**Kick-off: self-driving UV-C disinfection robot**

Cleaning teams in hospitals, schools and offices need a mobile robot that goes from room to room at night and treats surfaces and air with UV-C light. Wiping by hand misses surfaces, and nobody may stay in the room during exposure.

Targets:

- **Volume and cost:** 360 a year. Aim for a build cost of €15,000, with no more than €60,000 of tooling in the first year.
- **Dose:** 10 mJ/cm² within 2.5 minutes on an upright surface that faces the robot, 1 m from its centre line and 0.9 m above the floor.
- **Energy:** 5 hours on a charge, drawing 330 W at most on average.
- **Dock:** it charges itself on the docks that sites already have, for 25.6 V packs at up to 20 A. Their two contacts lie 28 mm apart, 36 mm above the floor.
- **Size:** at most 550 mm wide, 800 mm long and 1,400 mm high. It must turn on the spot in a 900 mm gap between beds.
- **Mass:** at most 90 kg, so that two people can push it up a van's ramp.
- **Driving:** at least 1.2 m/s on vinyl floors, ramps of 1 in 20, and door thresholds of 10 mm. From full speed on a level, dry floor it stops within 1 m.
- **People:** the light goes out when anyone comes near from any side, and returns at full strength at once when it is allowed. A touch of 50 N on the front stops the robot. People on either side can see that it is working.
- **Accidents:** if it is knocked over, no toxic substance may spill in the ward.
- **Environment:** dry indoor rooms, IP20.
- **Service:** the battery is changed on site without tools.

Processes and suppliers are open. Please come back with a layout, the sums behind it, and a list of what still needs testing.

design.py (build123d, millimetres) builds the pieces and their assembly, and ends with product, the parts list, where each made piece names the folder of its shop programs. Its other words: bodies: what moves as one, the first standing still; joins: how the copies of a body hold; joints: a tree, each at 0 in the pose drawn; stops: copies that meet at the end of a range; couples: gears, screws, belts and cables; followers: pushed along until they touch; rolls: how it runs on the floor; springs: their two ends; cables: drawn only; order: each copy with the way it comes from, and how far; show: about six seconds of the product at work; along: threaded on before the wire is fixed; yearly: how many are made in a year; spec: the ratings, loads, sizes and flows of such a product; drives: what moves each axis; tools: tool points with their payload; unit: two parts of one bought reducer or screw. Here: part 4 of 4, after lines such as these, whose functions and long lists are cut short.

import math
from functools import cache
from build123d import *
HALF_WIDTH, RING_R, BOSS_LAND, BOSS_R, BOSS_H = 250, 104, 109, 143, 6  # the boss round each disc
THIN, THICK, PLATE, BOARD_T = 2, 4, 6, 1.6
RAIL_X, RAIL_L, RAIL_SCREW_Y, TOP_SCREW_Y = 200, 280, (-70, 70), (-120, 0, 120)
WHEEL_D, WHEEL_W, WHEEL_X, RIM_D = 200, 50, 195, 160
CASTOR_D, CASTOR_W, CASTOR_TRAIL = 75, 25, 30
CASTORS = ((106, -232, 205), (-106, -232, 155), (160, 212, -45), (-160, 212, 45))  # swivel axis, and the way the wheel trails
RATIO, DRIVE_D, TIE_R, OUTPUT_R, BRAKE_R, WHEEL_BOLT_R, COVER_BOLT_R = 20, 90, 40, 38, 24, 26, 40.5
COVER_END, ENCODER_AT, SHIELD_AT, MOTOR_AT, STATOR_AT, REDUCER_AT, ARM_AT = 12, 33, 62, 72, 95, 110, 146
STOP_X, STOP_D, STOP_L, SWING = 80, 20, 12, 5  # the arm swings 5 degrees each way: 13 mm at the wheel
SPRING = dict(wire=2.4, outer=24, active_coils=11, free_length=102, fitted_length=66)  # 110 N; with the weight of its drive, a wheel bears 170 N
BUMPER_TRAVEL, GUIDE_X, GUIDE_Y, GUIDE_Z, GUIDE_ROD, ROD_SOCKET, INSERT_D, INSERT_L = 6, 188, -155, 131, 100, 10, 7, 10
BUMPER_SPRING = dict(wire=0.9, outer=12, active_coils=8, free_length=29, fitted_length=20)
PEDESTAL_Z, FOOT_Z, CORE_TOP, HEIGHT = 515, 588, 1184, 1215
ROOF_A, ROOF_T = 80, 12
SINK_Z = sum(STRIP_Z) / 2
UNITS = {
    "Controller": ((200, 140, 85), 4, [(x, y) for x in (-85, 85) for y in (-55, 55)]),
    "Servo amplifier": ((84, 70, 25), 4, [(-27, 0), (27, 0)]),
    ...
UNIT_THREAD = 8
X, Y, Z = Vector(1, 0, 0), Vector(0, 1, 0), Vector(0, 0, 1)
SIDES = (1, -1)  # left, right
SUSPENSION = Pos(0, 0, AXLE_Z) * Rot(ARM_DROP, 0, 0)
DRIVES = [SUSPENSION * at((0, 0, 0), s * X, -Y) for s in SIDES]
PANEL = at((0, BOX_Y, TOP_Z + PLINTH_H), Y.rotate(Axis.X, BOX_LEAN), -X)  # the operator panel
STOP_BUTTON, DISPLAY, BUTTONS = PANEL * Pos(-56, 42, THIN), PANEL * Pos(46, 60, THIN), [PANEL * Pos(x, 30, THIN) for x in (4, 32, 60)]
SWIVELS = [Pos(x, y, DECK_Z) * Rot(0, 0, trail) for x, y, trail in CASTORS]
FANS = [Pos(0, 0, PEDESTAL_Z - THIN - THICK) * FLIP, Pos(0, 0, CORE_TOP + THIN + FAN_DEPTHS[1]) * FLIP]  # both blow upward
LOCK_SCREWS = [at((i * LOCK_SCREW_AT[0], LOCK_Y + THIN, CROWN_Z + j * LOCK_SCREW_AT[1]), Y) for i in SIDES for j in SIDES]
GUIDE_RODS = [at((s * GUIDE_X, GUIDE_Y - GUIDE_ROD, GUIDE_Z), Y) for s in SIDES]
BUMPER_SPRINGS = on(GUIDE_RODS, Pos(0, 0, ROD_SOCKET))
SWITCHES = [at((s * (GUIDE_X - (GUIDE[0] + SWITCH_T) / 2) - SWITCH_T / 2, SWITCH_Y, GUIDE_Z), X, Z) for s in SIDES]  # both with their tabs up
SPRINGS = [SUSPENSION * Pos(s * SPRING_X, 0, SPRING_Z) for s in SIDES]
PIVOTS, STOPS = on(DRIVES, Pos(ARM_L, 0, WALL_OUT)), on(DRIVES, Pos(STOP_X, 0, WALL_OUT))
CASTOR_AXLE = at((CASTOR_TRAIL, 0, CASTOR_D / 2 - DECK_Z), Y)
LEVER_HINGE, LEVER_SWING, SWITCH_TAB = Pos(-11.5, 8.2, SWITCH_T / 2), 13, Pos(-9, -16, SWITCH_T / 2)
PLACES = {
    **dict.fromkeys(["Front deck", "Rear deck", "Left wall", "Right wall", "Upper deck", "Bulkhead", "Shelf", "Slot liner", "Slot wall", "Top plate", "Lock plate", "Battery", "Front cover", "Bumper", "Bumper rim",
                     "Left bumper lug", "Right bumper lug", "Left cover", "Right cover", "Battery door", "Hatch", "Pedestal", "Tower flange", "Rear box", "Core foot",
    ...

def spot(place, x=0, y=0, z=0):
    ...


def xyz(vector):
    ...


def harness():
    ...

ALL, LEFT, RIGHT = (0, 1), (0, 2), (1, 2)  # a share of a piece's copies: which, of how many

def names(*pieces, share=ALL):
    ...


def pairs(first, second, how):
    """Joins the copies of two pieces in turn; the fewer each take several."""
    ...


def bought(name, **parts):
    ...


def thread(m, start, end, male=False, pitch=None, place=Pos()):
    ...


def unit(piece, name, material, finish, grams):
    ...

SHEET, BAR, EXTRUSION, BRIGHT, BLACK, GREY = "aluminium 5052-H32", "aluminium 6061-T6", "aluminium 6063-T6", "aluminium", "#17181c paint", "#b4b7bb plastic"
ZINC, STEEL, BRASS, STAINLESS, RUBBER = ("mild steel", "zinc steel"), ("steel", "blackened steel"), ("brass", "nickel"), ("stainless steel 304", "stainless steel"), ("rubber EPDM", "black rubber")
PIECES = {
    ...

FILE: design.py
    **bought("snap-in wire saddle 19 x 13, hole 4.8, panel 6, nylon", Wire_saddle=("pa66", "black plastic", 1)),
    **bought("half-inch snap-disc thermostat in its bracket, opens at 70 C, 10 A", Thermostat=("phenolic", "black plastic", 6)),
    **bought("ring magnet 15 x 6 x 5, magnetised along, neodymium", Magnet=("neodymium", "nickel", 5.6)),
    **bought("microswitch of V3 size with a 26 mm lever, 5 A", Bumper_switch=("pbt", "black plastic", 6.1), Switch_lever=(*STAINLESS, 0.6)),
    **bought("battery pack LiFePO4 25.6 V 72 Ah, cased, with fuse, protection board, thermistor and blind-mate plug",
             Battery=("steel case", "#2c3038 paint", 19000, *[thread(6, -THIN, -THIN - 12, place=p) for p in LOCK_SCREWS])),
    **unit("Battery socket", "floating blind-mate battery socket 60 V 80 A, with charge and signal pins", "PA6-GF30", "black plastic", 70),
    **unit("Fuse block", "fuse block 32 V 80 A with minus bar: fuses of 40, 15 and 10 A", "PA6-GF30", "black plastic", 230),
    **unit("Contactor", "two-pole safety contactor 60 V 50 A, with mirror contact, coil 24 V 4 W", "PA6-GF30", "grey plastic", 220),
    **unit("Controller", "mobile robot controller 24 V 40 W, with two-channel safety relays, gyro, wireless link with remote stop, and 5, 12 and 24 V outputs", "aluminium", "#3a3e46 paint", 1900),
    **unit("Servo amplifier", "servo amplifier 24 V, 20 A, 40 A peak, with soft start, two-channel safe torque off, and a second 24 V input for logic, encoder and brake", "aluminium", "#3a3e46 paint", 210),
    **unit("LED driver", "LED driver 22 to 30 V in, 48 V 300 W out, with enable input", "aluminium", BRIGHT, 520),
    **unit("Laser scanner", "safety laser scanner 24 V 7 W, 240 degrees, 15 m", "aluminium", "black plastic", 1200),
    **unit("Low laser", "laser range finder 12 V 2 W, 126 degrees, 4 m", "PC", "black plastic", 130),
    **unit("Sonar pair", "ultrasonic sensor pair 12 V 0.5 W, 2 m", "PC", "black plastic", 70),
    **unit("Presence sensor", "safety radar presence sensor 24 V 1 W, 60 GHz, 120 degrees, 5 m, two outputs", "PC", "black plastic", 45),
    **unit("Junction block", "plug-in junction block 24 V 4 A, three ports and a trunk", "PA6-GF30", "black plastic", 55),
    **unit("Charge contacts", "docking contact block 30 V 20 A", "PA6-GF30", "black plastic", 240),
    **unit("Speaker", "boxed speaker 8 ohm 5 W", "ABS", "black plastic", 90),
    **bought("emergency stop switch for a 22 mm hole, 40 mm mushroom, two NC contacts of 3 A", Stop_button_body=("pa6", "black plastic", 14, thread(22, -13, -0.5, True, 1.5)), Stop_button_head=("pa6", "red plastic", 14),
             Stop_button_nut=("pa6", "grey plastic", 4, thread(22, THIN, THIN + 6, pitch=1.5)), Stop_button_contacts=("pa6", "grey plastic", 28)),
    **bought("emergency stop in a surface box 70 x 70 x 55, 40 mm mushroom, two NC contacts of 3 A, cable entry in its base",
             Stop_box=("PC", "#f2c200 plastic", 150, *[thread(4, 0, UNIT_THREAD, place=Pos(x, y)) for x, y in UNITS["Stop box"][2]]), Stop_box_head=("pa6", "red plastic", 14)),
    **bought("stainless push button switch for a 16 mm hole, momentary, 3 A", Push_button_body=(*STAINLESS, 13.7, thread(16, 0, -15, True, 1)), Push_button_cap=(*STAINLESS, 2.3), Push_button_nut=(*BRASS, 2.4, thread(16, THIN, THIN + 3, pitch=1))),
    **bought("panel display 22 mm, 5 V 0.3 W", Display=("PC", "black plastic", 14, thread(22, 0, -12, True, 1)), Display_nut=("pa6", "black plastic", 2, thread(22, THIN, THIN + 3, pitch=1))),
    **bought("round panel socket for a 12 mm hole, 4 pins, 5 A", Service_socket=(*BRASS, 7, thread(12, 0, -9, True, 1)), Socket_nut=(*BRASS, 2, thread(12, THIN, THIN + 3, pitch=1))),
    **bought("wireless aerial 2.4 and 5 GHz, elbowed, on an SMA bulkhead", Aerial=("TPE", "black plastic", 16, thread(6.35, 0, -10, True, 0.7)), Aerial_nut=(*BRASS, 0.6, thread(6.35, THIN, THIN + 3, pitch=0.7))),
    **bought("axial fan 92 x 92 x 25, 24 V 7 W, 130 m3/h, 105 Pa, with speed signal", Low_fan_frame=("pbt", "black plastic", 65), Low_fan_rotor=("pbt", "dark grey plastic", 34)),
    **bought("axial fan 92 x 92 x 15, 24 V 3 W, 60 m3/h, with speed signal", Top_fan_frame=("pbt", "black plastic", 36), Top_fan_rotor=("pbt", "dark grey plastic", 26)),
    **bought("fan filter 92 x 92, with guard, washable G3 mat and snap-on cover", Filter_guard=("PP", "black plastic", 13), Filter_mat=("foam", "dark grey foam", 2), Filter_cover=("PP", "black plastic", 13)),
    **bought("fused quartz glass pane 664 x 146 x 3, long edges ground to 60 degrees", Pane=("glass", "clear", 632)),
}

ON_ARM = ("Swing arm", "Pivot bush", "Bearing housing", "Shaft seal", "Circlip", "Wheel bearing outer ring", "Output screw", "Reducer case", "Motor housing", "Motor stator", "Motor windings", "Hall board",
          "Motor bearing outer ring", "Wave washer", "End shield", "Brake body", "Brake screw", "Encoder body", "Encoder screw", "Drive cover", "Drive cover screw", "Cable gland", "Tie screw")
ON_WHEEL = ("Axle", "Axle sleeve", "Axle key", "Wheel bearing inner ring", "Reducer carrier", "Wheel hub", "Axle washer", "Axle screw", "Wheel centre", "Tyre", "Wheel screw")
ON_ROTOR = ("Motor shaft", "Motor key", "Rotor hub", "Motor rotor", "Motor bearing inner ring", "Reducer sun", "Brake disc", "Encoder disc")
ON_BUMPER = ("Bumper", "Bumper rim", "Left bumper lug", "Right bumper lug", "Bumper insert", "Guide rod")
HANDS = (("left", LEFT, 1), ("right", RIGHT, 2))
FAN_NAMES, CASTOR_NUMBERS, BUTTON_NUMBERS = ("Low fan", "Top fan"), range(1, len(CASTORS) + 1), range(1, len(BUTTONS) + 1)


def joint(name, kind, base, place, way=Z, **more):
    """Moves the body of the same name."""
    return {"name": name, "type": kind, "on": base, "moves": name, "at": xyz(place.position), "axis": xyz(spot(place, *way) - place.position), **more}


def put(pieces, way, travel):
    return [{"put": pieces, "from": xyz(way), "travel": travel}]


def fit(*pieces, travel=30, share=ALL, way=Z):
    """A step for each way that the copies come from; way is in the first piece's coordinates. Several pieces are the parts of one unit."""
    steps = {}
    for copy in names(pieces[0], share=share):
        number = int(copy.rsplit("-", 1)[1])
        place = PLACES[pieces[0]][number - 1]
        key = (tuple(xyz(spot(place, *way) - place.position)), number if len(pieces) > 1 else 0)
        steps.setdefault(key, []).extend(f"{piece}-{number}" for piece in pieces)
    return [step for (direction, _), group in steps.items() for step in put(group, direction, travel)]


def thread_in(pieces, *moves):
    return [{"put": pieces, "path": [xyz(move) for move in moves]}]


def aside(name, steps, *moves):
    return [{"group": name, "steps": steps}, *thread_in([f"@{name}"], *moves)]


def each(*pieces, **more):
    return [step for piece in pieces for step in fit(piece, **more)]


def drive_steps(side, share, n):
    out, first, second = Plane(DRIVES[n - 1]).z_dir, (2 * n - 2, 4), (2 * n - 1, 4)
    one = lambda *pieces, **more: fit(*pieces, **{"share": share, "travel": 130, **more})
    motor_bearing, wheel_bearing = ((f"{kind} bearing outer ring", f"{kind} bearing inner ring") for kind in ("Motor", "Wheel"))
    rotor = one("Motor shaft") + one("Rotor hub") + one("Motor rotor")
    motor = [*one("Motor housing"), *one(*motor_bearing, share=second, way=-Z), *one("Motor stator", "Motor windings", "Hall board"), *aside(f"{side} rotor", rotor, -130 * out),
             *one(*motor_bearing, share=first, way=-Z), *one("Wave washer"), *one("End shield", way=-Z), *one("Motor key"), *one("Reducer case", "Reducer carrier", "Reducer sun"), *one("Tie screw"),
             *one("Brake body", "Brake disc"), *one("Brake screw"), *one("Encoder body", "Encoder disc"), *one("Encoder screw"), *one("Drive cover", way=-Z), *one("Drive cover screw"), *one("Cable gland")]
    arm = one("Swing arm") + one("Pivot bush") + one("Spring seat", share=first)
    journal = one("Axle") + one(*wheel_bearing, share=first) + one("Axle sleeve", share=first)
    axle = [*one("Bearing housing"), *one("Shaft seal"), *one(*wheel_bearing, share=second, way=-Z), *one("Circlip", way=-Z), *aside(f"{side} journal", journal, -130 * out),
            *one("Axle sleeve", share=second), *one("Axle key")]
    module = [*motor, *aside(f"{side} arm", arm, 60 * out), *aside(f"{side} axle", axle, 60 * out), *one("Output screw"), *one("Wheel hub"), *one("Axle washer"), *one("Axle screw")]
    over = 20 * Plane(SUSPENSION).z_dir, 120 * out
    return [*aside(f"{side} drive", module, -170 * Z), *put(names("Pivot washer", "Stop washer", share=share), -Z, 40), *one("Pivot screw"),
            *one("Stop sleeve"), *one("Stop screw"), *one("Stop nut", travel=20), *thread_in(names("Wheel spring", share=share), *over),
            *aside(f"{side} spring angle", one("Spring angle") + one("Spring seat", share=second), *over),
            *one("Angle screw"), *one("Angle nut", travel=20), *one("Wheel centre", "Tyre"), *one("Wheel screw")]


COVER_LUGS = {  # the lugs of each cover, and the way that it comes off
    "Left cover-1": (names("Side lug")[::2], X), "Right cover-1": (names("Side lug")[1::2], -X), "Front cover-1": (names("Left front lug", "Right front lug"), -Y),
    "Rear corner-1": (names("Rear lug A", "Rear lug B", share=LEFT), Y), "Rear corner-2": (names("Rear lug A", "Rear lug B", share=RIGHT), Y),
    "Hatch-1": (names("Left hatch lug", "Right hatch lug"), Y), "Battery door-1": (names("Door lug", "Door lug B"), Y),
}
MAGNET_OF = dict(zip(names("Side lug", "Left front lug", "Right front lug", "Left hatch lug", "Right hatch lug", "Rear lug A", "Rear lug B", "Door lug", "Door lug B"), names("Magnet")))


def cover_steps(cover):
    lugs, way = COVER_LUGS[cover]
    steps = put([cover], Z, 30) + put(lugs, -way, 60) + put([MAGNET_OF[lug] for lug in lugs], -way, 60)
    for side, share, n in HANDS:
        if cover.lower().startswith(side):
            light = each("Light ring", "Light disc", share=share) + fit("Ring board", share=share, way=-Z) + fit("Disc screw", share=share)
            steps += aside(f"{side} light", light, -60 * way) + put([f"Slot end-{n}"], -Y, 150)
    if cover == "Hatch-1":
        steps += put(names("Cheek"), -Y, 50)
    return aside(cover.lower().replace("-", " "), steps, 200 * way)


def chassis_steps():
    bumper = [*fit("Bumper"), *fit("Bumper rim"), *fit("Left bumper lug", way=Y, travel=100), *fit("Right bumper lug", way=Y, travel=100), *fit("Bumper insert", travel=100)]
    bulkhead = fit("Bulkhead") + each("Battery socket", "Fuse block") + fit("Contactor", share=LEFT) + fit("Bulkhead screw")
    shelf = each("Shelf", "Controller", "Speaker", "Shelf screw")
    deck = [*each("Upper deck", "Deck grommet"), *put(names("Cover bracket")[4:10], -Z, 40), *put(names("Cover bracket")[10:12], Z, 40), *fit("High bracket rivet"),
            *each("Presence sensor", "Presence screw"), *fit("Battery guide", way=-Z), *fit("Battery guide screw")]
    guides, rods = [], []
    for side, share, n in HANDS:
        nuts = [copy for copy, place in zip(names("Slot nut"), PLACES["Slot nut"]) if place.position.X * SIDES[n - 1] > 0]
        deck += aside(f"{side} rail", fit("Payload rail", share=share) + put(nuts, Y, RAIL_L), 30 * Z) + fit("Rail screw", share=share)
        guides += aside(f"{side} guide", fit("Guide block", share=share) + fit("Bumper switch", "Switch lever", share=share, way=-SIDES[n - 1] * Z) + fit("Switch screw", share=share), 100 * Z)
        rods += thread_in([f"Guide rod-{n}"], 115 * Y, 100 * SIDES[n - 1] * X)
    return [
        *fit("Front deck"), *fit("Low laser"), *fit("Charge contacts"), *fit("Sensor screw", share=LEFT), *fit("Laser scanner"), *fit("Scanner screw"), *thread_in(names("Left wall", "Right wall"), 16 * Y, 150 * Z),
        *aside("rear deck", each("Rear deck", "Sonar pair") + fit("Sensor screw", share=RIGHT) + each("Battery runner", "Runner screw"), -100 * Z), *fit("Deck rivet"),
        *put(names("Cover bracket")[:4], Z, 40), *fit("Cover bracket", share=(3, 4)), *fit("Low bracket rivet"), *guides, *fit("Guide screw"),
        *fit("Castor head", "Castor fork", "Castor wheel", way=-Z, travel=100), *each("Castor washer", "Castor nut", travel=150),
        *each("Wire saddle", "Wall grommet", "Servo amplifier", "Amplifier screw", "Liner post"), *aside("slot", each("Slot liner", "Slot wall"), 55 * Z, -300 * Y), *fit("Liner screw"), *aside("bulkhead", bulkhead, 260 * Z), *aside("shelf", shelf, 10 * Z, -350 * Y),
        *fit("Wall rivet"), *fit("Bumper spring", way=-Z, travel=100), *aside("bumper", bumper, -200 * Y), *rods,
        *put(names("Cross bar"), -Z, 100), *[step for hand in HANDS for step in drive_steps(*hand)], *aside("upper deck", deck, 100 * Z), *fit("Upper deck rivet"),
    ]


def tower_steps():
    """The core's leads are plugged in through the panel's opening, once the pedestal is on the top plate."""
    plinths = [step for piece in ("Plinth", "Rear box plinth", "Left box plinth", "Right box plinth") for copy in names(piece) for step in put([copy], -Z, 60)]
    sensing, others = names("Heat sink")[3:4], names("Heat sink")[:3] + names("Heat sink")[4:]
    core = [*fit("Core foot"), *fit("Core half", way=X, travel=120), *fit("Foot grommet", way=-Z, travel=100), *aside("sensing sink", put(sensing, Z, 30) + each("Thermostat", "Thermostat screw"), 620 * Z),
            *put(others, Z, 620), *each("Sink screw", "Thermal pad", "LED strip", "Strip screw")]
    pedestal = [*each("Pedestal", "Filter nut"), *fit("Tower flange", way=-Z, travel=150), *aside("rear box", each("Rear box", "Panel nut", travel=100), 150 * Y), *plinths,
                *each("Aerial", "Service socket"), *each("Aerial nut", "Socket nut", travel=20), *each("Pedestal grommet", "Foot bracket", "Foot rivet", travel=60), *aside("core", core, 60 * Z), *fit("Foot screw"),
                *fit("Core post", travel=700), *fit("Flange screw", travel=150), *fit("Low fan frame", "Low fan rotor", travel=150), *each("Filter guard", "Filter screw", "Filter mat", "Filter cover", travel=150)]
    panel = [*fit("Panel"), *fit("Stop button body", "Stop button head", travel=60), *fit("Stop button nut"), *fit("Stop button contacts", way=-Z, travel=60),
             *fit("Push button body", "Push button cap", travel=60), *each("Push button nut", "Display", "Display nut", travel=60)]
    nuts = [thread_in([copy], 0.35 * Vector(place.position.X, place.position.Y), 40 * Z)[0] for copy, place in zip(names("Fan nut"), PLACES["Fan nut"])]
    plate = [*each("Core plate", "Plate grommet", "Cap post"), *fit("Top fan frame", "Top fan rotor", way=-Z), *nuts, *fit("Fan screw")]
    guard = fit("Pane", way=X) + fit("Pane channel", way=-Z)
    tray = [*fit("Driver tray"), *fit("Board standoff", way=-Z), *each("LED driver", "Junction block"), *fit("Contactor", share=RIGHT), *each("Driver screw", "Control board", "Board screw")]
    cap = [*each("Cap", "Cap grommet"), *fit("Cap pad", way=-Z, travel=60), *fit("Roof plate"), *fit("Stop box", "Stop box head"), *fit("Stop box screw")]
    return [*each("Top plate", "Top plate grommet", "Tray post"), *aside("tray", tray, 60 * Z), *fit("Tray screw"), *aside("pedestal", pedestal, 100 * Z), *fit("Plinth screw"),
            *aside("panel", panel, 150 * Plane(PANEL).z_dir), *fit("Panel screw"), *aside("guard", guard, 700 * Z), *aside("core plate", plate, 50 * Z), *fit("Post screw"), *aside("cap", cap, 60 * Z), *fit("Cap screw")]


def trail(n):
    """The swivel that brings a castor into line behind its stem."""
    return (90 - CASTORS[n - 1][2] + 180) % 360 - 180


RUN = 700

product = {
    "name": "UV-C disinfection mobile robot",
    "yearly": 360,
    "pieces": PIECES,
    "bodies": {
        "frame": ["Front deck-1"],
        **{f"{side} arm": names(*ON_ARM, share=share) + [f"Spring seat-{2 * n - 1}"] for side, share, n in HANDS},
        **{f"{side} wheel": names(*ON_WHEEL, share=share) for side, share, _ in HANDS},
        **{f"{side} rotor": names(*ON_ROTOR, share=share) for side, share, _ in HANDS},
        **{f"{side} switch": [f"Switch lever-{n}"] for side, _, n in HANDS},
        **{f"swivel {n}": [f"Castor fork-{n}"] for n in CASTOR_NUMBERS},
        **{f"castor {n}": [f"Castor wheel-{n}"] for n in CASTOR_NUMBERS},
        **{fan.lower(): [f"{fan} rotor-1"] for fan in FAN_NAMES},
        **{f"button {n}": [f"Push button cap-{n}"] for n in BUTTON_NUMBERS},
        "bumper": names(*ON_BUMPER),
        "stop button": ["Stop button head-1"],
        "top stop button": ["Stop box head-1"],
    },
    "joins": [
        *pairs("Pivot bush", "Swing arm", "press"), *pairs("Shaft seal", "Bearing housing", "press"), *pairs(names("Wheel bearing outer ring")[1::2], "Bearing housing", "press"), *pairs("Circlip", "Bearing housing", "snap"),
        *pairs("Wheel bearing inner ring", "Axle", "press"), *pairs(names("Motor bearing outer ring")[1::2], "Motor housing", "press"), *pairs("Motor bearing inner ring", "Motor shaft", "press"),
        *pairs("Rotor hub", "Motor shaft", "press"), *pairs("Encoder disc", "Motor shaft", "glue"), *pairs("Motor stator", "Motor housing", "glue"), *pairs("Motor rotor", "Rotor hub", "glue"),
        *pairs("Spring seat", ["Swing arm-1", "Spring angle-1", "Swing arm-2", "Spring angle-2"], "press"), *pairs("Board standoff", "Driver tray", "press"),
        *pairs("Filter nut", "Pedestal", "press"), *pairs("Panel nut", "Rear box", "press"), *pairs("Cap pad", "Cap", "glue"), *pairs("Roof plate", "Cap", "glue"),
        *pairs("Bumper insert", names("Left bumper lug", "Right bumper lug"), "overmould"),
        *pairs(names("Left bumper lug", "Right bumper lug", "Bumper rim"), "Bumper", "glue"),
        # Threadlocker. The other screws of the drives and wheels that seat on metal get it too, as do the post screws, and the guide rods have a locking patch
        *pairs("Axle screw", "Axle", "glue"), *pairs("Pivot screw", "Cross bar", "glue"), *pairs("Stop nut", "Stop screw", "glue"),
        # Each lug is glued to its cover while it sits on its bracket, which takes up the chassis's tolerances; the order shows it glued on the bench
        *[[lug, cover, "glue"] for cover, (lugs, _) in COVER_LUGS.items() for lug in lugs], *[[magnet, lug, "glue"] for lug, magnet in MAGNET_OF.items()],
        *pairs("Magnet", names("Cover bracket") + 4 * ["Lock plate-1"], "magnet"), *pairs("Cheek", "Hatch", "glue"),  # the cheeks are butted with ABS cement
        *pairs("Light ring", names("Left cover", "Right cover"), "glue"), *pairs("Slot end", "Light ring", "glue"),
        *pairs("Wall grommet", names("Left wall", "Right wall"), "snap"), *pairs("Pedestal grommet", "Pedestal", "snap"), *pairs("Foot grommet", "Core foot", "snap"), *pairs("Plate grommet", "Core plate", "snap"), *pairs("Cap grommet", "Cap", "snap"),
        *pairs("Deck grommet", "Upper deck", "snap"), *pairs("Top plate grommet", "Top plate", "snap"), *pairs("Wire saddle", names("Front deck", "Rear deck"), "snap"),
        *pairs(names("Plinth", "Rear box", "Tower flange"), "Pedestal", "weld"), *[pair for piece in ("Rear box", "Rear box plinth") for pair in pairs(names("Left box plinth", "Right box plinth"), piece, "weld")],
        *pairs("Slot wall", "Slot liner", "weld"), *pairs("Core half", "Core foot", "weld"), ["Core half-1", "Core half-2", "weld"],
        *pairs("Pane", names("Pane")[1:] + ["Pane-1"], "glue"), *pairs(names("Pane channel", share=LEFT), "Pedestal", "glue"), *pairs("Pane channel", 2 * names("Pane"), "clamp"),
    ],
    "joints": [
        *[joint(f"{side} arm", "hinge", "frame", Pos(PIVOTS[n - 1].position), X, range=[-SWING, SWING]) for side, _, n in HANDS],  # a wheel rises over a sill and drops into a dip
        *[joint(f"{side} wheel", "hinge", f"{side} arm", Pos(spot(DRIVES[n - 1], z=WHEEL_X)), X) for side, _, n in HANDS],
        *[joint(f"{side} rotor", "hinge", f"{side} arm", Pos(spot(DRIVES[n - 1], z=STATOR_AT)), X) for side, _, n in HANDS],
        *[joint(f"swivel {n}", "hinge", "frame", SWIVELS[n - 1]) for n in CASTOR_NUMBERS],
        *[joint(f"castor {n}", "hinge", f"swivel {n}", SWIVELS[n - 1] * CASTOR_AXLE) for n in CASTOR_NUMBERS],
        joint("bumper", "slide", "frame", GUIDE_RODS[0], range=[0, BUMPER_TRAVEL]),
        *[joint(f"{side} switch", "hinge", "frame", SWITCHES[n - 1] * LEVER_HINGE, -Z, range=[0, LEVER_SWING]) for side, _, n in HANDS],
        *[joint(fan.lower(), "hinge", "frame", place) for fan, place in zip(FAN_NAMES, FANS)],
        joint("stop button", "slide", "frame", STOP_BUTTON, -Z, range=[0, 5]),
        joint("top stop button", "slide", "frame", PLACES["Stop box head"][0], -Z, range=[0, 5]),
        *[joint(f"button {n}", "slide", "frame", BUTTONS[n - 1], -Z, range=[0, 2.5]) for n in BUTTON_NUMBERS],
    ],
    "stops": [
        *[{"joint": f"{side} arm", "at": s * SWING, "between": [f"Swing arm-{n}", f"Stop sleeve-{n}"]} for side, _, n in HANDS for s in SIDES],
        {"joint": "bumper", "at": 0, "between": ["Guide rod-1", "Guide block-1"]},
        {"joint": "bumper", "at": BUMPER_TRAVEL, "between": ["Left bumper lug-1", "Guide block-1"]},
    ],
    "couples": [{"follows": f"{side} rotor", "drive": f"{side} wheel", "ratio": RATIO, "between": [f"Reducer sun-{n}", f"Reducer carrier-{n}"], "unit": True} for side, _, n in HANDS],
    "followers": [{"joint": f"{side} switch", "between": [f"Switch lever-{n}", f"{side.title()} bumper lug-1"], "toward": -1} for side, _, n in HANDS],
    "springs": [
        *[{"copy": f"Wheel spring-{n}", "from": [f"{side} arm", xyz(SPRINGS[n - 1].position)], "to": ["frame", xyz(spot(SPRINGS[n - 1], z=SPRING["fitted_length"]))]} for side, _, n in HANDS],
        *[{"copy": f"Bumper spring-{n}", "from": ["bumper", xyz(BUMPER_SPRINGS[n - 1].position)], "to": ["frame", xyz(spot(BUMPER_SPRINGS[n - 1], z=BUMPER_SPRING["fitted_length"]))]} for _, _, n in HANDS],
    ],
    "rolls": {"along": xyz(-Y), "wheels": [[f"{side} wheel", f"Tyre-{n}"] for side, _, n in HANDS]},
    # 0.75 N m (2.1 at peak) through 20:1 at 87%; the peak is held to the reducer's 30 N m. 775 degrees a second is 1.35 m/s.
    # The amplifiers hold every start and stop to 1.2 m/s2, or 0.7 when stopping down a ramp, 48 N a wheel; the rest of the torque is for ramps and sills. Braking takes 0.37 of its force off a wheel's 170 N, so the tyres grip from a friction of 0.32.
    # The centre of mass is 22 behind the axle and 330 high: each front castor bears 100 N, and stays down to 2.7 m/s2 (2.0 while the castors still point forward after reversing).
    "drives": [{"joint": f"{side} wheel", "by": [f"Motor stator-{n}", f"Motor rotor-{n}"], "rated": 13, "peak": 30, "speed": 775, "brake": True} for side, _, n in HANDS],
    "tools": [{"on": "Core half-1", "at": [0, 0, SINK_Z], "payload_kg": 0}],  # the lamp tower is the base's whole load
    # Supply: the battery, 25.6 V and 72 Ah, is charged from the docking contacts (20 A, 2 x 2.5 mm2; its protection board keeps them dead off the dock) and feeds the fuse block through its socket (10 mm2).
    #   Drive rail, 25.6 V, fuse 40 A: 6 mm2 -> contactor 1 -> 2 x 4 mm2 to each servo amplifier (14 A, 30 A at peak; its soft start spares the contacts). One hybrid cable a side takes the phases (3 x 2.5 mm2),
    #     the Hall sensors, the encoder (5 V) and the brake (24 V, 0.4 A) through the gland. A command cable brings each amplifier the bus and both channels of its safe torque off.
    #   Control rail, 25.6 V, fuse 10 A: the controller. Its 24 V outputs feed the scanner, the four presence sensors, both contactors' coils, both fans (by the junction block) and, by a cable of its own,
    #     each amplifier's logic, encoder and brake; its 12 V outputs the low laser, sonars and light rings. Bumper switches, speaker and aerials plug into it too.
    #   Tower rail, 25.6 V, fuse 15 A: contactor 2 -> LED driver (48 V, 6 A) -> control board -> six fused face cables (0.7 A), each with a jumper to the upper strip.
    #     The display, service sockets and the on, off and brake-release buttons reach the controller through the board's link cable. All the tower's cables unplug at their lower end, inside the side covers; the upper stop button's does so at the lower button.
    # Stop circuit: two channels into the controller's safety relays (both contacts of the two stop buttons, in series, and both outputs of each sensor); each coil cable brings its contactor's mirror contact back. A trip stays until it is reset.
    #   Drives: stop buttons, scanner and bumper start a ramp of 1.2 m/s2, or 0.7 downhill. At a standstill, or after 1.2 s at most (2.1 s downhill), the relays take the torque off, drop contactor 1 and close the brakes.
    #     The brake-release button then still opens the brakes, from the control rail, and the encoders go on counting.
    #   Lamps: any presence sensor (the four see all round), the scanner, either stop button, the remote stop, the thermostat on the heat sink or a fan's speed signal opens the relays that drop contactor 2
    #     and, as the second channel, the LED driver's enable. The fans run on. The lamps are lit again only from outside the room.
    # Air: in under the skirt, through the top plate, past the LED driver, through filter and low fan into the foot, up the heat sinks' ducts, through the top fan and out of the cap.
    #   The foot's slots only keep the guard under filtered air.
    "cables": harness(),
    "order": [
        *chassis_steps(),
        *aside("battery", fit("Battery") + fit("Lock plate", way=Y) + fit("Lock plate screw"), 320 * Y), *fit("Thumb screw", travel=20),
        *aside("tower", tower_steps(), 50 * Z), *fit("Top plate screw"),
        *[step for cover in COVER_LUGS for step in cover_steps(cover)],
    ],
    "show": [
        {"move": {"button 1": 2.5}, "seconds": 0.3},
        {"move": {"button 1": 0, "roll": 100, **{f"swivel {n}": trail(n) for n in CASTOR_NUMBERS}}, "seconds": 1},
        {"light": True, "seconds": 0.5},
        {"move": {"roll": RUN, "low fan": 3600, "top fan": 3600, **{f"castor {n}": -round(math.degrees(2 * RUN / CASTOR_D)) for n in CASTOR_NUMBERS}}, "seconds": 3, "steady": True},
        {"move": {"left arm": SWING, "right arm": SWING, "bumper": BUMPER_TRAVEL}, "seconds": 0.6},
        {"move": {"left arm": 0, "right arm": 0, "bumper": 0}, "seconds": 0.6},
    ],
    # The mass is an estimate: 62 kg of base and 18 kg of tower.
    "spec": {"size": [2 * HALF_WIDTH, 699, HEIGHT + ROOF_T + UNITS["Stop box"][0][2] + 39], "grams": 80000, "volts": 25.6, "watts": 330, "ip": 20, "run_hours": 5},
}
